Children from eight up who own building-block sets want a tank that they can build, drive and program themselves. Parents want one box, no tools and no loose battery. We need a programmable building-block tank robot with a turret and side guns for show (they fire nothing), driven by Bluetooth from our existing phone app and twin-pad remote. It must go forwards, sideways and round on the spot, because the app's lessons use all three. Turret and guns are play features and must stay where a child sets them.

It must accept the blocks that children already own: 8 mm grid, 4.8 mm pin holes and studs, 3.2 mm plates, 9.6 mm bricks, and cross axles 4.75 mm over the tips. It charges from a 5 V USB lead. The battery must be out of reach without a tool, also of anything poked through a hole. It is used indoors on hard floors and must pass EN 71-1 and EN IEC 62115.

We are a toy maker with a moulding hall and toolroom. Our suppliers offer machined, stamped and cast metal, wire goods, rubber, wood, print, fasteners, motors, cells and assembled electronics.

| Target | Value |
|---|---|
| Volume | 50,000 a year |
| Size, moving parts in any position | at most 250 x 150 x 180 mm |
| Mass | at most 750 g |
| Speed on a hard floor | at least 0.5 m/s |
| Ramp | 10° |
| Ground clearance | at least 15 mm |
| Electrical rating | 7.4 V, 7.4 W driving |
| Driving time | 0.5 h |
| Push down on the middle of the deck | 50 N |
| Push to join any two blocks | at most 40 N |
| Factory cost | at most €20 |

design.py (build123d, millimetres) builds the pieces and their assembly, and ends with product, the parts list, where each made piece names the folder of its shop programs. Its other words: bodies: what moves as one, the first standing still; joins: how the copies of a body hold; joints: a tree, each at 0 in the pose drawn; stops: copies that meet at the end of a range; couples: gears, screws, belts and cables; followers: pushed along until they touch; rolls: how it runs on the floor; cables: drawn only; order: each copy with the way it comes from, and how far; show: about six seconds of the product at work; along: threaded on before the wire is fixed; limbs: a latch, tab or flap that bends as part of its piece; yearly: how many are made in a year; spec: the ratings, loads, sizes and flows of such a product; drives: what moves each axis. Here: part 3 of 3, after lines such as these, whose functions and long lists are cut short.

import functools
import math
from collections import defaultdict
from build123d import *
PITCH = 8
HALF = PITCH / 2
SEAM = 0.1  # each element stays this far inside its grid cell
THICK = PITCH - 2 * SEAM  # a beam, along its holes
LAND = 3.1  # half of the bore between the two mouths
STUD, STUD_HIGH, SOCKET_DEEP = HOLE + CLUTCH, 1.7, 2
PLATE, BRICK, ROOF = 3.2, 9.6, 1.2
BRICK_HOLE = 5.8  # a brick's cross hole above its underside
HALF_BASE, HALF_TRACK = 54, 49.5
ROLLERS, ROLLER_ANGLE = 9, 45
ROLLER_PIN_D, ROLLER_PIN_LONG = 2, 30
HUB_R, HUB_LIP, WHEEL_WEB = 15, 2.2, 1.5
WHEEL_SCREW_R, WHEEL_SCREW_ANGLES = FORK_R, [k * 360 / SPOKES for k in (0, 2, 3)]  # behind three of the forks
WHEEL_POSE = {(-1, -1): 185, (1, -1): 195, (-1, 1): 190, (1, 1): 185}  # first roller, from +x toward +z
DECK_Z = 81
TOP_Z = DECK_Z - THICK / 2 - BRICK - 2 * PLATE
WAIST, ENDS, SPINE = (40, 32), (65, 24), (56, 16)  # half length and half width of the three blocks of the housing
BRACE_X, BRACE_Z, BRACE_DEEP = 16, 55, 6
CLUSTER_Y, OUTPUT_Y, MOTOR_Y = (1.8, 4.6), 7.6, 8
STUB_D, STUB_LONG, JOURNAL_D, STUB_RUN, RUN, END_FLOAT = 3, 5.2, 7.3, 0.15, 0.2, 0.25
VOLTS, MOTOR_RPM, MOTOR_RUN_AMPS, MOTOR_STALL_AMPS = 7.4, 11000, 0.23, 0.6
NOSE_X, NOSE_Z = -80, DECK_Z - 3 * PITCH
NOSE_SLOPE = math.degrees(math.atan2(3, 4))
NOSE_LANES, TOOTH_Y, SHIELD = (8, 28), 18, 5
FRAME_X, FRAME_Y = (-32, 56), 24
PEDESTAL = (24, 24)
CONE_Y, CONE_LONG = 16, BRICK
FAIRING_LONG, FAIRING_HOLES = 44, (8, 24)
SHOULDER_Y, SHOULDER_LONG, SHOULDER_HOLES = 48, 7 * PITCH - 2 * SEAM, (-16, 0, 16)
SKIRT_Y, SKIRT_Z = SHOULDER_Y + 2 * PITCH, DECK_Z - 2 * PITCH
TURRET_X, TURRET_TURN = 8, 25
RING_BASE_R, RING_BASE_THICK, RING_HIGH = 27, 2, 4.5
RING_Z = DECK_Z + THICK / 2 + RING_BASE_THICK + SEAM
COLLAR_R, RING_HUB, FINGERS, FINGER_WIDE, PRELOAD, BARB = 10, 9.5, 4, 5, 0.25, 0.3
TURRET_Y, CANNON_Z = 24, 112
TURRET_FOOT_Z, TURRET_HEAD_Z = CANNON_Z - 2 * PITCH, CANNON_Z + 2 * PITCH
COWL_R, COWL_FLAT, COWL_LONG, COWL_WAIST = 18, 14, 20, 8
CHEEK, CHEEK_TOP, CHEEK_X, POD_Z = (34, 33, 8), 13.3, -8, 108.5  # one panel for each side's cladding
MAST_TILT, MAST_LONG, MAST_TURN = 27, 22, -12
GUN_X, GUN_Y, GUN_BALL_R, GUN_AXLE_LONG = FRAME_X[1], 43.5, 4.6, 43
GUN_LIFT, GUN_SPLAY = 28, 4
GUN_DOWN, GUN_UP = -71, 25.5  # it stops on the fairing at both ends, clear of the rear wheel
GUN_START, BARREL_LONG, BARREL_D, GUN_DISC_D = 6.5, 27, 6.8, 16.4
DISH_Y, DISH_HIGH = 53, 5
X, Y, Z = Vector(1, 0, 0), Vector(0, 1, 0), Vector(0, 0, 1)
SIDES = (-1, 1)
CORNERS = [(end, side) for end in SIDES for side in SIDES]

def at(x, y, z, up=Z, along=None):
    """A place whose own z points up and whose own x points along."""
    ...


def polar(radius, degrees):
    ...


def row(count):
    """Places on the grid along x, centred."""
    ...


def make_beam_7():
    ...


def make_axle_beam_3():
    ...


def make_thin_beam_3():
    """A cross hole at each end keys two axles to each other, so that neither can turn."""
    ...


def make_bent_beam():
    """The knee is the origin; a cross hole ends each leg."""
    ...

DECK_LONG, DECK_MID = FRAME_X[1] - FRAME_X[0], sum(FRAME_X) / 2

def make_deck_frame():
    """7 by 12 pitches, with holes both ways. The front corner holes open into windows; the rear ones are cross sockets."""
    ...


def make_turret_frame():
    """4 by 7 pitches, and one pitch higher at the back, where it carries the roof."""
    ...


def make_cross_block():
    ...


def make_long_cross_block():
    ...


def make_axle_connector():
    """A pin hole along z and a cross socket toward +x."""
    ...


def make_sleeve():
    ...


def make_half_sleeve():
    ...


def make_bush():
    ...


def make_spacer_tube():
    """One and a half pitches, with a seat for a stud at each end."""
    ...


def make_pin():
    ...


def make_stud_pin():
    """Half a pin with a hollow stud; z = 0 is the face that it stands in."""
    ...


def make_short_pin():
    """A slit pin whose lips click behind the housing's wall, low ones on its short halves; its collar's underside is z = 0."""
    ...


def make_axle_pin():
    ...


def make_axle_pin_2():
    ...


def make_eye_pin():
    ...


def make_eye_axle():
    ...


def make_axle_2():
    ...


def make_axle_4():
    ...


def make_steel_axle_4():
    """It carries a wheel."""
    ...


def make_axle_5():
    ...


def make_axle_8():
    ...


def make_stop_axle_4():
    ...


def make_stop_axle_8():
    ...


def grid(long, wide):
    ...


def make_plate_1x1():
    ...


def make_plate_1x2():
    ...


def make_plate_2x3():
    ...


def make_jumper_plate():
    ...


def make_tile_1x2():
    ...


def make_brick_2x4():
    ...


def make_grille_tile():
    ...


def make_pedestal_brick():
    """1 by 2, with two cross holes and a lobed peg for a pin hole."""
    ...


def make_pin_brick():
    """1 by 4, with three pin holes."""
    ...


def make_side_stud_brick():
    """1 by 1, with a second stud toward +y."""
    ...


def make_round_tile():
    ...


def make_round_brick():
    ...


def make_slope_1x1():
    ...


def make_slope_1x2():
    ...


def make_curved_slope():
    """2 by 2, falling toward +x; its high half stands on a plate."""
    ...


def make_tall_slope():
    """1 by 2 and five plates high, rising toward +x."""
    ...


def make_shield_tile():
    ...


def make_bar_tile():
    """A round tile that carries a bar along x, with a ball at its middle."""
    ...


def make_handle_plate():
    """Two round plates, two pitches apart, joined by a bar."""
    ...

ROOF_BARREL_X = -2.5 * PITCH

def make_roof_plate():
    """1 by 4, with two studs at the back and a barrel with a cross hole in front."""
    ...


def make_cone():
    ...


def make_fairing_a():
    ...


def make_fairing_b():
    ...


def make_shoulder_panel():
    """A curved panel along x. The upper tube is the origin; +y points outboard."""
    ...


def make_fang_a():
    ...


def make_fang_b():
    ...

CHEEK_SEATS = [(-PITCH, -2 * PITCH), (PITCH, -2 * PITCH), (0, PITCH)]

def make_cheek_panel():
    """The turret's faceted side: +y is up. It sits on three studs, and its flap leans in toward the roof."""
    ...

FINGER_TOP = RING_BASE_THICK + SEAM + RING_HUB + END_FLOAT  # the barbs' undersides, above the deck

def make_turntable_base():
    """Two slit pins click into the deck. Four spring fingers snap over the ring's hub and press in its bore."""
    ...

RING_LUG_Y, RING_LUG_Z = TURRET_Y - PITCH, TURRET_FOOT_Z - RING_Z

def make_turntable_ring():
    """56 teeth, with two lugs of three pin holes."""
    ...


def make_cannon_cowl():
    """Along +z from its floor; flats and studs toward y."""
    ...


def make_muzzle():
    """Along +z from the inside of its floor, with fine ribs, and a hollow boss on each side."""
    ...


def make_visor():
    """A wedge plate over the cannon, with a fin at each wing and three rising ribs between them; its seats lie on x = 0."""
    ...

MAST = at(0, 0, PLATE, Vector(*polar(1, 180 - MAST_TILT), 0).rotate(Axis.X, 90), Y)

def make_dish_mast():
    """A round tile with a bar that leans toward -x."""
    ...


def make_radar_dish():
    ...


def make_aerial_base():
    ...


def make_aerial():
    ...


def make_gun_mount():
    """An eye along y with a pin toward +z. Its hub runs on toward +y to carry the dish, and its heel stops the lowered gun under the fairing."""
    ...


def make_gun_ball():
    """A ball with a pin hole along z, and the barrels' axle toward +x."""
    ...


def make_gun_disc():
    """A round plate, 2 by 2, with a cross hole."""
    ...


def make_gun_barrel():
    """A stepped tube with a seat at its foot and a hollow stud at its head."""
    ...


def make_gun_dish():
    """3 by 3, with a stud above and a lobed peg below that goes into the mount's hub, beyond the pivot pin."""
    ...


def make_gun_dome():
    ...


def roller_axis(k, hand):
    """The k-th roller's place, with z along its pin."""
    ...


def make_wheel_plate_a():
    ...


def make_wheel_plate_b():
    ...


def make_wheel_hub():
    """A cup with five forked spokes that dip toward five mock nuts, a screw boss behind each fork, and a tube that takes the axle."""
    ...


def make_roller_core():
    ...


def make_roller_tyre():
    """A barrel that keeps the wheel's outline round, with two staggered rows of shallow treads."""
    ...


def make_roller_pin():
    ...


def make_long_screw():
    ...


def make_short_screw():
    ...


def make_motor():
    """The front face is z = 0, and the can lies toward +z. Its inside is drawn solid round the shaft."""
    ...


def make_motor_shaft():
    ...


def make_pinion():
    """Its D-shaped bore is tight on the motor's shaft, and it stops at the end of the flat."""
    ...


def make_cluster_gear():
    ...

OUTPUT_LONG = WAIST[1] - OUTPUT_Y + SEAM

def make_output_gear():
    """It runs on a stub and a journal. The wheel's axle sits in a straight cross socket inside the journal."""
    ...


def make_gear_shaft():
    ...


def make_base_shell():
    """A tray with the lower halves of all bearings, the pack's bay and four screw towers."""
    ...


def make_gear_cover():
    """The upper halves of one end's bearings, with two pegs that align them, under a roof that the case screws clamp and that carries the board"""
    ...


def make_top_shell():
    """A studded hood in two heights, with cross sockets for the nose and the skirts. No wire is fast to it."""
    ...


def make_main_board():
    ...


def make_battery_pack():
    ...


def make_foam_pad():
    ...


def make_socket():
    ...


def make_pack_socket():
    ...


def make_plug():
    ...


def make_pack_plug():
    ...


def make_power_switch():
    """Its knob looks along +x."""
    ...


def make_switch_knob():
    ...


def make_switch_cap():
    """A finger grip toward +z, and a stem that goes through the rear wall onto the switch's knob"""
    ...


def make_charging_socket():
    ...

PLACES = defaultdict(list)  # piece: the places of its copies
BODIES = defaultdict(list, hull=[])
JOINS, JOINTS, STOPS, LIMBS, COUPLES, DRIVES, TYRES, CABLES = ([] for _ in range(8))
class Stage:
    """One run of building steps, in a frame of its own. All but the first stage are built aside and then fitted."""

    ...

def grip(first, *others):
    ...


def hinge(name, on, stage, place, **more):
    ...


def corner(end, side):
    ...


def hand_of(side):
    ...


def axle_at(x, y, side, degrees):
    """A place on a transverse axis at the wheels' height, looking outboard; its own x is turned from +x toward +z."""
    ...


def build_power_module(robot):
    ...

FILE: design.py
def build_wheel(robot, end, side, output):
    """One by one the pins are pressed into the inner plate, where they stand by themselves, and the rollers are slid on. Three screws draw the outer plate and the hub down."""
    name, hand = f"{corner(end, side)} wheel", end * side
    wheel = Stage(name, axle_at(end * HALF_BASE, HALF_TRACK, side, WHEEL_POSE[end, side]), name)
    plate = "Wheel plate A" if hand > 0 else "Wheel plate B"
    inner = wheel.put(plate, Rot(X=180))
    pins = [wheel.put("Roller pin", roller_axis(k, hand) * Pos(0, 0, -ROLLER_PIN_LONG / 2), inner, travel=40) for k in range(ROLLERS)]
    tyres = []
    for k in range(ROLLERS):
        roller = Stage(f"{corner(end, side)} roller {k + 1}", wheel.frame * roller_axis(k, hand))
        core = roller.put("Roller core", Location(), body=roller.name)
        tyres.append(roller.put("Roller tyre", Location(), core, how="overmould", body=roller.name))
        hinge(roller.name, name, roller, Location())
        wheel.fit([roller], Plane(roller_axis(k, hand)).z_dir, 40)
    wheel.put(plate, Location(), *pins)
    hub = wheel.put("Wheel hub", Location())
    wheel.step([wheel.copy("Long screw", at(*polar(WHEEL_SCREW_R, angle), -WHEEL_WEB, -Z)) for angle in WHEEL_SCREW_ANGLES], -Z)
    place = lambda y: axle_at(end * HALF_BASE, y, side, WHEEL_POSE[end, side])
    axle = robot.put("Steel axle 4", place(OUTPUT_Y + OUTPUT_LONG + PITCH - SEAM), output, body=name, travel=50)
    robot.put("Bush", place(WAIST[1] + RUN + HALF), axle, body=name)
    robot.put("Half sleeve", place(WAIST[1] + RUN + PITCH + HALF / 2), axle, body=name)  # the hub is pressed home against it
    robot.fit([wheel], Y * side, 50)
    grip(hub, axle)
    TYRES.append([name, *tyres])


def build_deck(robot, shell):
    """Four pedestals, tied in pairs by long axles, carry the frame."""
    pegs = []
    for side in SIDES:
        bricks = []
        for end in SIDES:
            spot = lambda plates: at(end * PEDESTAL[0], side * PEDESTAL[1], TOP_Z + plates * PLATE, Z, Y)
            jumper = robot.put("Jumper plate", spot(0), shell)
            bricks.append(robot.put("Pedestal brick", spot(2), robot.put("Plate 1x2", spot(1), jumper)))
        robot.put("Brick 2x4", at(0, side * 2 * PITCH, TOP_Z), shell)
        robot.put("Stop axle 8", at(-PEDESTAL[0] - HALF, side * (PEDESTAL[1] + HALF), TOP_Z + 2 * PLATE + BRICK_HOLE, -X), *bricks, travel=70)
        for x, y in ((-4.5 * PITCH, HALF), (-4.5 * PITCH, 1.5 * PITCH), (-5.5 * PITCH, HALF)):
            robot.put("Round brick", at(x, side * y, TOP_Z), shell)
        pegs += bricks
    frame = robot.put("Deck frame", at(DECK_MID, 0, DECK_Z), *pegs)
    for side in SIDES:
        eye = robot.put("Eye pin", at(FRAME_X[0], side * CONE_Y, DECK_Z + PITCH, -Z, Y), frame, way=Z)
        muzzle = at(FRAME_X[0] - THICK / 2, side * CONE_Y, DECK_Z + PITCH, -X)
        robot.put("Cone", muzzle, robot.put("Stud pin", muzzle, eye))
    return frame


def build_nose(robot, shell, frame):
    """Four bent beams on three axles, with cross blocks between them that carry the armour. The thin beams key the armour's axles against turning."""
    nose = Stage("nose", Pos(NOSE_X, 0, NOSE_Z))
    tilt, face = Rot(Y=-NOSE_SLOPE), THICK / 2
    on_slope = lambda s, y, n=0.0, along=X: tilt * at(s, y, n, Z, along)
    through = lambda s, y=0, up=Y: tilt * at(s, y, 0, up)
    bent = lambda y: at(0, y, 0, -Y, X)
    foot = nose.put("Axle 8", at(0, 0, -3 * PITCH, Y))
    chin = nose.put("Long cross block", at(0, 0, -3 * PITCH, -X, Z), foot, way=Y, travel=50)
    knee, head = (nose.put("Axle 8", through(s * PITCH), way=Z) for s in (0, 5))
    low = {0: nose.put("Cross block", on_slope(0, 0), knee, way=Y, travel=50)}
    link = nose.put("Axle connector", at(4 * PITCH, 0, 3 * PITCH, Y), way=Y, travel=50)
    high, teeth = {0: nose.put("Long cross block", on_slope(2 * PITCH, 0))}, {0: chin}
    for side in SIDES:
        out, lane = dict(way=Y * side, travel=50), side * 2 * PITCH
        inner = nose.put("Bent beam", bent(side * NOSE_LANES[0]), foot, head, **out)
        teeth[side] = nose.put("Black cross block", at(0, side * TOOTH_Y, -3 * PITCH, -X, Z), foot, **out)
        low[side] = nose.put("Cross block", on_slope(0, lane), knee, **out)
        high[side] = nose.put("Long cross block", on_slope(2 * PITCH, lane), **out)
        seat = nose.put("Stud pin", at(0, side * (NOSE_LANES[0] + face), -PITCH, Y * side), inner)
        tube = nose.put("Spacer tube", at(0, side * sum(NOSE_LANES) / 2, -PITCH, Y), seat, **out)
        key = nose.put("Thin beam 3", through(PITCH, side * (NOSE_LANES[1] - 1.5 * HALF)), knee, **out)
        cheek = Stage(f"{hand_of(side)} nose beam", nose.frame)
        outer = cheek.put("Bent beam", bent(side * NOSE_LANES[1]), foot, head)
        cheek.put("Stud pin", at(0, side * (NOSE_LANES[1] - face), -PITCH, Y * -side), outer, tube)
        nose.fit([cheek], Y * side, 50)
        nose.put("Stop axle 4", through(2 * PITCH, side * (NOSE_LANES[1] + LAND), Y * side), high[0], high[side], key, travel=50)
    studs = lambda block, s, y: nose.put("Stud pin", on_slope(s, y, face), block)
    for lane, block in teeth.items():
        place = at(-face, lane * TOOTH_Y, -2 * PITCH, -X, -Z)
        nose.put("Slope 1x1", place, nose.put("Stud pin", place, block))
    for side in SIDES:
        lane, middle = side * 2 * PITCH, side * 2.5 * PITCH
        nose.put("Bar tile", on_slope(PITCH, lane, face), studs(low[side], PITCH, lane))
        nose.put("Slope 1x2", on_slope(3 * PITCH, middle, face), studs(high[side], 3 * PITCH, lane))
        plate = nose.put("Plate 1x2", on_slope(4 * PITCH, middle, face, Y), studs(high[side], 4 * PITCH, lane))
        nose.put("Curved slope", on_slope(4.5 * PITCH, middle, face), plate)
    plate = nose.put("Plate 2x3", on_slope(HALF, 0, face), studs(low[0], PITCH, 0))
    nose.put("Grille tile", on_slope(0, 0, face + 2 * PLATE), nose.put("Jumper plate", on_slope(0, 0, face + PLATE), plate))
    nose.put("Tile 1x2", on_slope(1.5 * PITCH, 0, face + PLATE, Y), plate)
    nose.put("Shield tile", on_slope(4 * PITCH, 0, face), studs(high[0], 4 * PITCH, 0))
    nose.put("Blue axle pin 2", at(HALF, 0, -PITCH, -X), chin, shell, way=X)
    tie = robot.put("Axle pin", at(FRAME_X[0] - HALF, 0, DECK_Z, X), frame, link, way=-X)
    robot.fit([nose], -X)


def build_side(robot, side, shell, frame):
    """Two fairings widen the deck; the shoulder and the skirt hang from them and are braced to the power module."""
    out, fairings = Y * side, {}
    for end in SIDES:
        pins = [robot.put("Axle pin", at(TURRET_X + end * x, side * (FRAME_Y + HALF), DECK_Z, -out), frame, way=out) for x in FAIRING_HOLES]
        fairings[end] = robot.put("Fairing A" if end * side > 0 else "Fairing B", at(TURRET_X, side * (FRAME_Y + HALF), DECK_Z, Z, X * end), *pins, way=out)
    braces = [robot.put("Axle 4", at(end * BRACE_X, side * (WAIST[1] - BRACE_DEEP + 2 * PITCH), BRACE_Z, out), shell, travel=40) for end in SIDES]
    for end, brace in zip(SIDES, braces):
        robot.put("Half sleeve", at(end * BRACE_X, side * (WAIST[1] + HALF / 2), BRACE_Z, out), brace)
    link = Stage(f"{hand_of(side)} brace link")
    tie = link.put("Axle 5", at(0, side * 5 * PITCH, BRACE_Z + PITCH, X))
    for end in SIDES:
        link.put("Cross block", at(end * BRACE_X, side * 5 * PITCH, BRACE_Z + PITCH, out, -Z), tie, way=X * end)
    robot.fit([link], out, 40)
    for end, brace in zip(SIDES, braces):
        for y in (6 * PITCH - HALF / 2, 6 * PITCH + HALF / 2):
            robot.put("Half sleeve", at(end * BRACE_X, side * y, BRACE_Z, out), brace)

    skirt, y = Stage(f"{hand_of(side)} skirt"), side * SKIRT_Y
    rail = skirt.put("Beam 7", at(0, y, SKIRT_Z))
    eyes = [skirt.put("Eye axle", at(end * PITCH, y, SKIRT_Z - PITCH), rail, way=-Z) for end in SIDES]
    column = Stage(f"{hand_of(side)} skirt middle")
    post = column.put("Axle 4", at(0, y, SKIRT_Z - 2.5 * PITCH))
    column.put("Axle beam 3", at(0, y, SKIRT_Z - 2 * PITCH), post, *eyes)
    column.put("Sleeve", at(0, y, SKIRT_Z - PITCH), post)
    skirt.fit([column], -Z, 40)
    for x, holder in ((-PITCH, eyes[0]), (0, post), (PITCH, eyes[1])):
        for k in (3, 4):
            skirt.put("Sleeve", at(x, y, SKIRT_Z - k * PITCH), holder, way=-Z)
    for end, holder in zip(SIDES, eyes):
        skirt.put("Pin", at(end * PITCH, y - side * HALF, SKIRT_Z - PITCH, -out), holder)
    panel = Stage(f"{hand_of(side)} shoulder")
    shoulder = panel.put("Shoulder panel", at(0, side * SHOULDER_Y, DECK_Z, Z, X * side))
    hangers = [panel.put("Axle pin 2", at(end * BRACE_X, y, SKIRT_Z + HALF), shoulder, way=-Z) for end in SIDES]
    for x in SHOULDER_HOLES:
        panel.put("Axle 2", at(x, side * (SHOULDER_Y - HALF), DECK_Z, out), shoulder, way=-out)
    skirt.fit([panel], Z, 40)
    for end, hanger, brace in zip(SIDES, hangers, braces):
        skirt.put("Fang A" if end * side < 0 else "Fang B", at(end * (BRACE_X - HALF), y, SKIRT_Z - HALF, out, X * -side), hanger, brace, way=-Z, travel=50)
    robot.fit([skirt], out)
    return fairings[1]


def build_gun(robot, side, frame, fairing):
    """Two tiers of four barrels between round plates, on a friction pin in the frame's corner."""
    name, out = f"{hand_of(side)} gun", Y * side
    pivot = lambda y: at(GUN_X, side * y, DECK_Z, out)
    post = Stage(f"{name} post")
    pin = post.put("Axle pin 2", pivot(GUN_Y - HALF), frame)
    post.put("Cross block", at(GUN_X, side * (FRAME_Y + PITCH), DECK_Z, X, Z), pin, way=-out)
    robot.fit([post], out, 40)
    gun = Stage(name, Pos(GUN_X, side * GUN_Y, DECK_Z) * Rot(Y=-GUN_LIFT) * Rot(X=90), name)
    mount = gun.put("Gun mount", at(0, 0, 0, Y, X * side))
    ball = at(0, PITCH, 0, Y) * Rot(Z=side * GUN_SPLAY)
    spine = gun.put("Gun ball", ball, mount)
    along = lambda z: ball * at(z, 0, 0, X)
    z = GUN_START
    below = [gun.put("Gun disc", along(z), spine, travel=70)]
    for discs in (2, 1):
        z += PLATE
        below = [gun.put("Gun barrel", along(z) * Pos(x, y), *below, travel=60) for x, y in grid(2, 2)]
        z += BARREL_LONG - PLATE
        for _ in range(discs):
            z += PLATE
            below = [gun.put("Gun disc", along(z), *below, *([spine] if discs > 1 else []), travel=40)]
    robot.fit([gun], out, 40)
    dish = robot.put("Gun dish", pivot(DISH_Y), mount, body=name)
    robot.put("Gun dome", pivot(DISH_Y + DISH_HIGH), dish, body=name)
    hinge(name, "hull", robot, at(GUN_X, side * GUN_Y, DECK_Z, -Y), range=[GUN_DOWN, GUN_UP], holds_by=[pin, mount])
    STOPS.extend({"joint": name, "at": stop, "between": [piece, fairing]} for stop, piece in ((GUN_DOWN, mount), (GUN_UP, spine)))


def build_turret(robot, frame):
    """Two upright frames on the turntable's lugs, joined by cross beams and by the roof."""
    turret = Stage("turret", Pos(TURRET_X, 0, 0) * Rot(Z=TURRET_TURN), "turret")
    ring, face = turret.put("Turntable ring", at(0, 0, RING_Z)), TURRET_Y + THICK / 2
    frames, bricks = {}, {}
    for side in SIDES:
        out, inner = Y * side, side * (TURRET_Y - HALF)
        wall = Stage(f"{hand_of(side)} turret wall", turret.frame, "turret")
        frames[side] = wall.put("Turret frame", at(0, side * TURRET_Y, CANNON_Z, -Y))
        for end in SIDES:
            wall.put("Pin", at(end * PITCH, inner, TURRET_FOOT_Z, -out), frames[side], ring)
        pins = [wall.put("Pin", at(x, inner, TURRET_HEAD_Z, -out), frames[side]) for x in (PITCH, 2 * PITCH)]
        bricks[side] = wall.put("Pin brick", at(PITCH, side * RING_LUG_Y, TURRET_HEAD_Z - BRICK_HOLE), *pins, way=-out)
        foot = wall.put("White axle pin", at(-3 * PITCH, inner, TURRET_FOOT_Z, out), frames[side], way=-out)
        wall.put("Bush", at(-3 * PITCH, side * RING_LUG_Y, TURRET_FOOT_Z, -out), foot)
        turret.fit([wall], out, 40)
    for end, z, pin in ((-1, CANNON_Z, "White axle pin"), (1, CANNON_Z - PITCH, "Pin"), (1, CANNON_Z, "Axle pin")):
        bar = Stage(f"turret bar {end * z}", turret.frame, "turret")
        beam_ = bar.put("Black beam 7", at(end * 2 * PITCH, 0, z, X))
        for side in SIDES:
            bar.put(pin, at(end * 2.5 * PITCH, side * TURRET_Y, z, X * -end), beam_, frames[side], way=X * end)
        turret.fit([bar], X, path=[turret.way(X * -end * 10), turret.way(Y * 70)])
        if end < 0:
            trunnion = turret.put("Tan axle pin 2", at(-2.5 * PITCH, 0, CANNON_Z, X), beam_, way=-X)
    floor = -3.5 * PITCH
    cowl = turret.put("Cannon cowl", at(floor, 0, CANNON_Z, -X, -Y), trunnion, travel=40)
    turret.put("Muzzle", at(floor - PITCH, 0, CANNON_Z, -X, -Y), trunnion, travel=40)
    turret.put("Visor", at(floor - COWL_WAIST, 0, CANNON_Z + COWL_FLAT), cowl)
    for side in SIDES:
        out, front = Y * side, lambda z, plates=0: at(-3 * PITCH - THICK / 2 - plates * PLATE, side * TURRET_Y, z, -X, Z)
        levels = (CANNON_Z - PITCH, CANNON_Z + PITCH)
        handle = turret.put("Handle plate", front(CANNON_Z), *(turret.put("Stud pin", front(z), frames[side]) for z in levels))
        for z in levels:
            turret.put("Round tile", front(z, 1), handle)
        seats = [turret.put("Stud pin", at(CHEEK_X + x, side * face, CANNON_Z + z, out), frames[side]) for x, z in CHEEK_SEATS]
        cheek = turret.put("Cheek panel", at(CHEEK_X, side * face, CANNON_Z, out, X * -side), *seats)
        for z, _ in row(2):
            pod = turret.put("Side stud brick", at(CHEEK_X, side * (face + CHEEK[2]), POD_Z + z, out, Z * -side), cheek)
            turret.put("Dark round tile", at(CHEEK_X - THICK / 2, side * (face + CHEEK[2] + BRICK_HOLE), POD_Z + z, -X), pod)
            turret.put("Round tile", at(CHEEK_X, side * (face + CHEEK[2] + BRICK), POD_Z + z, out), pod)
    roof, level = Stage("roof", turret.frame, "turret"), TURRET_HEAD_Z - BRICK_HOLE + BRICK
    rod = roof.put("Axle 5", at(PITCH + ROOF_BARREL_X, 0, level, Y))
    plates = {k: roof.put("Roof plate", at(PITCH, k * PITCH, level), rod, way=Y * (k or 1), travel=40) for k in (0, -1, 1, -2, 2)}
    turret.fit([roof], Z, 30)
    level += PLATE
    turret.put("Tall slope", at(2 * PITCH, 0, level), plates[0])
    for side in SIDES:
        grip(plates[2 * side], bricks[side])
        below = plates[side]
        for k, piece in enumerate(("Plate 1x1", "Plate 1x1", "Aerial base")):
            below = turret.put(piece, at(2.5 * PITCH, side * PITCH, level + k * PLATE), below)
        turret.put("Aerial", at(2.5 * PITCH, side * PITCH, level + 2 * PLATE + SOCKET_DEEP), below)
    turret.put("Black slope 1x1", at(1.5 * PITCH, -PITCH, level), plates[-1])
    foot = Pos(1.5 * PITCH, PITCH, level) * Rot(Z=MAST_TURN)
    turret.put("Radar dish", foot * MAST * Pos(0, 0, 8), turret.put("Dish mast", foot, plates[1]))
    base = robot.put("Turntable base", at(TURRET_X, 0, DECK_Z + THICK / 2), frame)
    robot.fit([turret], Z, 40)
    hinge("turret", "hull", robot, at(TURRET_X, 0, RING_Z), holds_by=["finger 1", ring])
    for k in range(FINGERS):
        turn = Rot(Z=360 * k / FINGERS)
        room = (turn * Pos(COLLAR_R, 0, RING_BASE_THICK) * Solid.make_box(4, FINGER_WIDE + 1, FINGER_TOP + 1, Plane((-2, -(FINGER_WIDE + 1) / 2, 0)))).bounding_box()
        root = Pos(TURRET_X, 0, DECK_Z + THICK / 2) * turn * Pos(COLLAR_R - 0.8, 0, RING_BASE_THICK)
        LIMBS.append({"name": f"finger {k + 1}", "of": base, "box": [robot.point(room.min), robot.point(room.max)], "at": robot.point(root.position), "axis": robot.way(-Plane(root).y_dir), "range": [0, 4]})


def build():
    # The right side mirrors the left
    robot = Stage("robot")
    shell, outputs = build_power_module(robot)
    frame = build_deck(robot, shell)
    build_nose(robot, shell, frame)
    fairings = {side: build_side(robot, side, shell, frame) for side in SIDES}
    build_turret(robot, frame)
    for side in SIDES:
        build_gun(robot, side, frame, fairings[side])
    for end, side in CORNERS:
        build_wheel(robot, end, side, outputs[end][side])
    return robot.steps


ORDER = build()


def copies(piece, shape):
    return [place * shape for place in PLACES[piece]]


if __name__ == "__main__":
    assembly = Compound(children=[
        *copies("Base shell", make_base_shell()),  # Base shell
        *copies("Top shell", make_top_shell()),  # Top shell
        *copies("Gear cover", make_gear_cover()),  # Gear cover
        *copies("Switch cap", make_switch_cap()),  # Switch cap
        *copies("Pinion", make_pinion()),  # Pinion
        *copies("Cluster gear", make_cluster_gear()),  # Cluster gear
        *copies("Output gear", make_output_gear()),  # Output gear
        *copies("Main board", make_main_board()),  # Main board
        *copies("Wheel plate A", make_wheel_plate_a()),  # Wheel plate A
        *copies("Wheel plate B", make_wheel_plate_b()),  # Wheel plate B
        *copies("Wheel hub", make_wheel_hub()),  # Wheel hub
        *copies("Roller core", make_roller_core()),  # Roller core
        *copies("Roller tyre", make_roller_tyre()),  # Roller tyre
        *copies("Beam 7", make_beam_7()),  # Beam 7
        *copies("Black beam 7", make_beam_7()),  # Black beam 7
        *copies("Axle beam 3", make_axle_beam_3()),  # Axle beam 3
        *copies("Thin beam 3", make_thin_beam_3()),  # Thin beam 3
        *copies("Bent beam", make_bent_beam()),  # Bent beam
        *copies("Deck frame", make_deck_frame()),  # Deck frame
        *copies("Turret frame", make_turret_frame()),  # Turret frame
        *copies("Cross block", make_cross_block()),  # Cross block
        *copies("Black cross block", make_cross_block()),  # Black cross block
        *copies("Long cross block", make_long_cross_block()),  # Long cross block
        *copies("Axle connector", make_axle_connector()),  # Axle connector
        *copies("Sleeve", make_sleeve()),  # Sleeve
        *copies("Half sleeve", make_half_sleeve()),  # Half sleeve
        *copies("Bush", make_bush()),  # Bush
        *copies("Spacer tube", make_spacer_tube()),  # Spacer tube
        *copies("Pin", make_pin()),  # Pin
        *copies("Stud pin", make_stud_pin()),  # Stud pin
        *copies("Short pin", make_short_pin()),  # Short pin
        *copies("Axle pin", make_axle_pin()),  # Axle pin
        *copies("White axle pin", make_axle_pin()),  # White axle pin
        *copies("Axle pin 2", make_axle_pin_2()),  # Axle pin 2
        *copies("Blue axle pin 2", make_axle_pin_2()),  # Blue axle pin 2
        *copies("Tan axle pin 2", make_axle_pin_2()),  # Tan axle pin 2
        *copies("Eye pin", make_eye_pin()),  # Eye pin
        *copies("Eye axle", make_eye_axle()),  # Eye axle
        *copies("Axle 2", make_axle_2()),  # Axle 2
        *copies("Axle 4", make_axle_4()),  # Axle 4
        *copies("Steel axle 4", make_steel_axle_4()),  # Steel axle 4
        *copies("Axle 5", make_axle_5()),  # Axle 5
        *copies("Axle 8", make_axle_8()),  # Axle 8
        *copies("Stop axle 4", make_stop_axle_4()),  # Stop axle 4
        *copies("Stop axle 8", make_stop_axle_8()),  # Stop axle 8
        *copies("Plate 1x1", make_plate_1x1()),  # Plate 1x1
        *copies("Plate 1x2", make_plate_1x2()),  # Plate 1x2
        *copies("Plate 2x3", make_plate_2x3()),  # Plate 2x3
        *copies("Jumper plate", make_jumper_plate()),  # Jumper plate
        *copies("Tile 1x2", make_tile_1x2()),  # Tile 1x2
        *copies("Brick 2x4", make_brick_2x4()),  # Brick 2x4
        *copies("Grille tile", make_grille_tile()),  # Grille tile
        *copies("Pedestal brick", make_pedestal_brick()),  # Pedestal brick
        *copies("Pin brick", make_pin_brick()),  # Pin brick
        *copies("Side stud brick", make_side_stud_brick()),  # Side stud brick
        *copies("Round tile", make_round_tile()),  # Round tile
        *copies("Dark round tile", make_round_tile()),  # Dark round tile
        *copies("Round brick", make_round_brick()),  # Round brick
        *copies("Slope 1x1", make_slope_1x1()),  # Slope 1x1
        *copies("Black slope 1x1", make_slope_1x1()),  # Black slope 1x1
        *copies("Slope 1x2", make_slope_1x2()),  # Slope 1x2
        *copies("Curved slope", make_curved_slope()),  # Curved slope
        *copies("Tall slope", make_tall_slope()),  # Tall slope
        *copies("Shield tile", make_shield_tile()),  # Shield tile
        *copies("Bar tile", make_bar_tile()),  # Bar tile

        *copies("Handle plate", make_handle_plate()),  # Handle plate
        *copies("Roof plate", make_roof_plate()),  # Roof plate
        *copies("Cone", make_cone()),  # Cone
        *copies("Fairing A", make_fairing_a()),  # Fairing A
        *copies("Fairing B", make_fairing_b()),  # Fairing B
        *copies("Shoulder panel", make_shoulder_panel()),  # Shoulder panel
        *copies("Fang A", make_fang_a()),  # Fang A
        *copies("Fang B", make_fang_b()),  # Fang B
        *copies("Cheek panel", make_cheek_panel()),  # Cheek panel
        *copies("Turntable base", make_turntable_base()),  # Turntable base
        *copies("Turntable ring", make_turntable_ring()),  # Turntable ring
        *copies("Cannon cowl", make_cannon_cowl()),  # Cannon cowl
        *copies("Muzzle", make_muzzle()),  # Muzzle
        *copies("Visor", make_visor()),  # Visor
        *copies("Dish mast", make_dish_mast()),  # Dish mast
        *copies("Radar dish", make_radar_dish()),  # Radar dish
        *copies("Aerial base", make_aerial_base()),  # Aerial base
        *copies("Aerial", make_aerial()),  # Aerial
        *copies("Gun mount", make_gun_mount()),  # Gun mount
        *copies("Gun ball", make_gun_ball()),  # Gun ball
        *copies("Gun disc", make_gun_disc()),  # Gun disc
        *copies("Gun barrel", make_gun_barrel()),  # Gun barrel
        *copies("Gun dish", make_gun_dish()),  # Gun dish
        *copies("Gun dome", make_gun_dome()),  # Gun dome
        *copies("Motor", make_motor()),  # Motor
        *copies("Motor shaft", make_motor_shaft()),  # Motor shaft
        *copies("Gear shaft", make_gear_shaft()),  # Gear shaft
        *copies("Roller pin", make_roller_pin()),  # Roller pin
        *copies("Long screw", make_long_screw()),  # Long screw
        *copies("Short screw", make_short_screw()),  # Short screw
        *copies("Battery pack", make_battery_pack()),  # Battery pack
        *copies("Foam pad", make_foam_pad()),  # Foam pad
        *copies("Socket", make_socket()),  # Socket
        *copies("Pack socket", make_pack_socket()),  # Pack socket
        *copies("Pack plug", make_pack_plug()),  # Pack plug
        *copies("Switch knob", make_switch_knob()),  # Switch knob
        *copies("Plug", make_plug()),  # Plug
        *copies("Power switch", make_power_switch()),  # Power switch
        *copies("Charging socket", make_charging_socket()),  # Charging socket
    ])

GREY, PALE, MID, DARK = "#c6c7cf plastic", "#d8d9df plastic", "#a2a3ab plastic", "#5c5d61 plastic"
BLACK, WHITE, BLUE, TAN, GOLD = "#161616 plastic", "#f2f2f0 plastic", "#1450b4 plastic", "#dcc08a plastic", "#d9ae3c plastic"
MOTOR = f"FF-030 DC motor with D-cut shaft, {VOLTS} V, {MOTOR_RPM} rpm, {MOTOR_RUN_AMPS} A rated, {MOTOR_STALL_AMPS} A at stall"
SLIDE_SWITCH = "right-angle slide switch SK-12D07VG4, 0.3 A 30 V"
GUNS = [f"{hand_of(side)} gun" for side in SIDES]

product = {
    "name": "Storm Tank programmable building-block robot",
    "yearly": 50000,
    "pieces": {
        "Base shell": {"folder": "base_shell", "material": "ABS", "finish": GREY},
        "Top shell": {"folder": "top_shell", "material": "ABS", "finish": GREY},
        "Gear cover": {"folder": "gear_cover", "material": "ABS", "finish": GREY},
        "Switch cap": {"folder": "switch_cap", "material": "ABS", "finish": DARK},
        "Pinion": {"folder": "pinion", "material": "acetal (POM)", "finish": WHITE},
        "Cluster gear": {"folder": "cluster_gear", "material": "acetal (POM)", "finish": WHITE},
        "Output gear": {"folder": "output_gear", "material": "acetal (POM)", "finish": WHITE},
        "Main board": {"folder": "main_board", "material": "FR4", "finish": "green"},
        "Wheel plate A": {"folder": "wheel_plate_a", "material": "ABS", "finish": PALE},
        "Wheel plate B": {"folder": "wheel_plate_b", "material": "ABS", "finish": PALE},
        "Wheel hub": {"folder": "wheel_hub", "material": "ABS", "finish": BLACK},
        "Roller core": {"folder": "roller_core", "material": "acetal (POM)", "finish": WHITE},
        "Roller tyre": {"folder": "roller_tyre", "material": "TPE", "finish": "black rubber"},
        "Beam 7": {"folder": "beam_7", "material": "ABS", "finish": GREY},
        "Black beam 7": {"folder": "beam_7", "material": "ABS", "finish": BLACK},
        "Axle beam 3": {"folder": "axle_beam_3", "material": "ABS", "finish": GREY},
        "Thin beam 3": {"folder": "thin_beam_3", "material": "ABS", "finish": BLACK},
        "Bent beam": {"folder": "bent_beam", "material": "ABS", "finish": GREY},
        "Deck frame": {"folder": "deck_frame", "material": "ABS", "finish": GREY},
        "Turret frame": {"folder": "turret_frame", "material": "ABS", "finish": GREY},
        "Cross block": {"folder": "cross_block", "material": "ABS", "finish": GREY},
        "Black cross block": {"folder": "cross_block", "material": "ABS", "finish": BLACK},
        "Long cross block": {"folder": "long_cross_block", "material": "ABS", "finish": GREY},
        "Axle connector": {"folder": "axle_connector", "material": "ABS", "finish": GREY},
        "Sleeve": {"folder": "sleeve", "material": "ABS", "finish": GREY},
        "Half sleeve": {"folder": "half_sleeve", "material": "ABS", "finish": GREY},
        "Bush": {"folder": "bush", "material": "ABS", "finish": GREY},
        "Spacer tube": {"folder": "spacer_tube", "material": "ABS", "finish": GREY},
        "Pin": {"folder": "pin", "material": "acetal (POM)", "finish": BLACK},
        "Stud pin": {"folder": "stud_pin", "material": "acetal (POM)", "finish": GREY},
        "Short pin": {"folder": "short_pin", "material": "acetal (POM)", "finish": TAN},
        "Axle pin": {"folder": "axle_pin", "material": "acetal (POM)", "finish": BLUE},
        "White axle pin": {"folder": "axle_pin", "material": "acetal (POM)", "finish": WHITE},
        "Axle pin 2": {"folder": "axle_pin_2", "material": "acetal (POM)", "finish": BLACK},
        "Blue axle pin 2": {"folder": "axle_pin_2", "material": "acetal (POM)", "finish": BLUE},
        "Tan axle pin 2": {"folder": "axle_pin_2", "material": "acetal (POM)", "finish": TAN},
        "Eye pin": {"folder": "eye_pin", "material": "acetal (POM)", "finish": GREY},
        "Eye axle": {"folder": "eye_axle", "material": "acetal (POM)", "finish": GREY},
        "Axle 2": {"folder": "axle_2", "material": "acetal (POM)", "finish": BLACK},
        "Axle 4": {"folder": "axle_4", "material": "acetal (POM)", "finish": BLACK},
        "Steel axle 4": {"folder": "steel_axle_4", "material": "steel", "finish": "steel"},
        "Axle 5": {"folder": "axle_5", "material": "acetal (POM)", "finish": BLACK},
        "Axle 8": {"folder": "axle_8", "material": "acetal (POM)", "finish": BLACK},
        "Stop axle 4": {"folder": "stop_axle_4", "material": "acetal (POM)", "finish": TAN},
        "Stop axle 8": {"folder": "stop_axle_8", "material": "acetal (POM)", "finish": TAN},
        "Plate 1x1": {"folder": "plate_1x1", "material": "ABS", "finish": BLACK},
        "Plate 1x2": {"folder": "plate_1x2", "material": "ABS", "finish": GREY},
        "Plate 2x3": {"folder": "plate_2x3", "material": "ABS", "finish": GREY},
        "Jumper plate": {"folder": "jumper_plate", "material": "ABS", "finish": GREY},
        "Tile 1x2": {"folder": "tile_1x2", "material": "ABS", "finish": GREY},
        "Brick 2x4": {"folder": "brick_2x4", "material": "ABS", "finish": BLACK},
        "Grille tile": {"folder": "grille_tile", "material": "ABS", "finish": BLACK},
        "Pedestal brick": {"folder": "pedestal_brick", "material": "ABS", "finish": GREY},
        "Pin brick": {"folder": "pin_brick", "material": "ABS", "finish": GREY},
        "Side stud brick": {"folder": "side_stud_brick", "material": "ABS", "finish": GREY},
        "Round tile": {"folder": "round_tile", "material": "ABS", "finish": GREY},
        "Dark round tile": {"folder": "round_tile", "material": "ABS", "finish": DARK},
        "Round brick": {"folder": "round_brick", "material": "ABS", "finish": DARK},
        "Slope 1x1": {"folder": "slope_1x1", "material": "ABS", "finish": GREY},
        "Black slope 1x1": {"folder": "slope_1x1", "material": "ABS", "finish": BLACK},
        "Slope 1x2": {"folder": "slope_1x2", "material": "ABS", "finish": GREY},
        "Curved slope": {"folder": "curved_slope", "material": "ABS", "finish": GREY},
        "Tall slope": {"folder": "tall_slope", "material": "ABS", "finish": BLACK},
        "Shield tile": {"folder": "shield_tile", "material": "ABS", "finish": GREY},
        "Bar tile": {"folder": "bar_tile", "material": "ABS", "finish": GREY},
        "Handle plate": {"folder": "handle_plate", "material": "ABS", "finish": GREY},
        "Roof plate": {"folder": "roof_plate", "material": "ABS", "finish": GREY},
        "Cone": {"folder": "cone", "material": "ABS", "finish": DARK},
        "Fairing A": {"folder": "fairing_a", "material": "ABS", "finish": GREY},
        "Fairing B": {"folder": "fairing_b", "material": "ABS", "finish": GREY},
        "Shoulder panel": {"folder": "shoulder_panel", "material": "ABS", "finish": GREY},
        "Fang A": {"folder": "fang_a", "material": "ABS", "finish": GREY},
        "Fang B": {"folder": "fang_b", "material": "ABS", "finish": GREY},
        "Cheek panel": {"folder": "cheek_panel", "material": "ABS", "finish": GREY},
        "Turntable base": {"folder": "turntable_base", "material": "acetal (POM)", "finish": BLACK},
        "Turntable ring": {"folder": "turntable_ring", "material": "acetal (POM)", "finish": BLACK},
        "Cannon cowl": {"folder": "cannon_cowl", "material": "ABS", "finish": DARK},
        "Muzzle": {"folder": "muzzle", "material": "ABS", "finish": DARK},
        "Visor": {"folder": "visor", "material": "ABS", "finish": GREY},
        "Dish mast": {"folder": "dish_mast", "material": "ABS", "finish": GREY},
        "Radar dish": {"folder": "radar_dish", "material": "ABS", "finish": MID},
        "Aerial base": {"folder": "aerial_base", "material": "ABS", "finish": BLACK},
        "Aerial": {"folder": "aerial", "material": "PA6", "finish": BLACK},
        "Gun mount": {"folder": "gun_mount", "material": "acetal (POM)", "finish": MID},
        "Gun ball": {"folder": "gun_ball", "material": "acetal (POM)", "finish": MID},
        "Gun disc": {"folder": "gun_disc", "material": "ABS", "finish": BLACK},
        "Gun barrel": {"folder": "gun_barrel", "material": "ABS", "finish": MID},
        "Gun dish": {"folder": "gun_dish", "material": "ABS", "finish": MID},
        "Gun dome": {"folder": "gun_dome", "material": "ABS", "finish": GOLD},
        "Motor": {"bought": MOTOR, "material": "steel", "finish": "zinc steel", "grams": 10.5},
        "Motor shaft": {"bought": MOTOR, "material": "steel", "finish": "steel", "grams": 0.35},
        "Gear shaft": {"bought": "ISO2338 2x28"},
        "Roller pin": {"bought": "ISO2338 2x30"},
        "Long screw": {"bought": "TAPPING 2.2x9.5"},
        "Short screw": {"bought": "TAPPING 2.2x6.5"},
        "Battery pack": {"bought": "lithium-polymer pack 2S 7.4 V 600 mAh with protection board, balance tap and 10k thermistor", "material": "lithium cell", "finish": BLUE, "grams": 32},
        "Foam pad": {"bought": "double-sided foam tape 15 x 40 x 1", "material": "foam", "finish": "black foam", "grams": 0.1},
        "Socket": {"bought": "JST PH socket S2B-PH-K, 2 A", "material": "PA6", "finish": WHITE, "grams": 0.2},
        "Pack socket": {"bought": "JST XH socket S4B-XH-A, 3 A", "material": "PA6", "finish": WHITE, "grams": 0.7},
        "Pack plug": {"bought": "JST XH plug XHP-4, 3 A", "material": "PA6", "finish": WHITE, "grams": 0.3},
        "Switch knob": {"bought": SLIDE_SWITCH, "material": "PA6", "finish": BLACK, "grams": 0.05},
        "Plug": {"bought": "JST PH plug PHR-2, 2 A", "material": "PA6", "finish": WHITE, "grams": 0.1},
        "Power switch": {"bought": SLIDE_SWITCH, "material": "PA6", "finish": BLACK, "grams": 0.4},
        "Charging socket": {"bought": "DC socket 2.5 x 0.7, 1 A", "material": "PA6", "finish": BLACK, "grams": 0.5},
    },
    "bodies": dict(BODIES),
    "joins": JOINS,
    "joints": JOINTS,
    "stops": STOPS,
    "limbs": LIMBS,
    "followers": [{"joint": limb["name"], "between": [limb["of"], "Turntable ring-1"], "toward": -1} for limb in LIMBS],
    "couples": COUPLES,
    "drives": DRIVES,
    "rolls": {"along": [-1, 0, 0], "wheels": TYRES},
    # Pack rail: 7.4 V from the protected 2S pack by a four-wire lead (plus, cell tap, thermistor, minus) to J1 (3 A), through a 2 A resettable
    #   fuse and a P-channel transistor that the slide switch works: 1 A while driving, 2.4 A with all four motors stalled. The switch cuts the drives.
    # Logic rail: 3.3 V, 0.12 A from an AMS1117, for the ESP32-C3 radio controller and the power lamp.
    # Charging rail: 5 V, 0.5 A from a plain USB lead in the rear socket, through a diode against reversal, to U5 (BQ25887). It charges at 0.3 A
    #   to 4.2 V a cell, balances the cells, reads the thermistor, shuts off above 6.2 V (it bears 20 V), lights the charging lamp, and holds
    #   both motor drivers asleep while the lead is in.
    # Front motors: the two bridges of U3 (DRV8833, 1.5 A each), by two-wire leads from J2 and J3 (2 A). Each motor has a resettable fuse of its own
    #   that holds its rated 0.23 A and trips under its stall current (0.25 A hold, 0.5 A trip; 0.56 A flows through bridge and fuse at stall).
    # Rear motors: likewise from U4, J4 and J5. There are no brakes, encoders or sensors; turret and guns are set by hand.
    "cables": CABLES,
    "order": ORDER,
    "show": [
        {"move": {"roll": 250, "turret": -TURRET_TURN}, "seconds": 1.6},
        {"move": {"turret": -180, **dict.fromkeys(GUNS, GUN_UP)}, "seconds": 1.2},
        {"move": dict.fromkeys(GUNS, -GUN_LIFT - 10), "seconds": 0.8},
        {"move": {"turret": 0, **dict.fromkeys(GUNS, 0)}, "seconds": 1.2},
        {"move": {"roll": 0}, "seconds": 1.4},
    ],
    "spec": {"size": [216, 136, 160], "grams": 660, "volts": VOLTS, "watts": 7.4, "run_hours": 0.5},
}
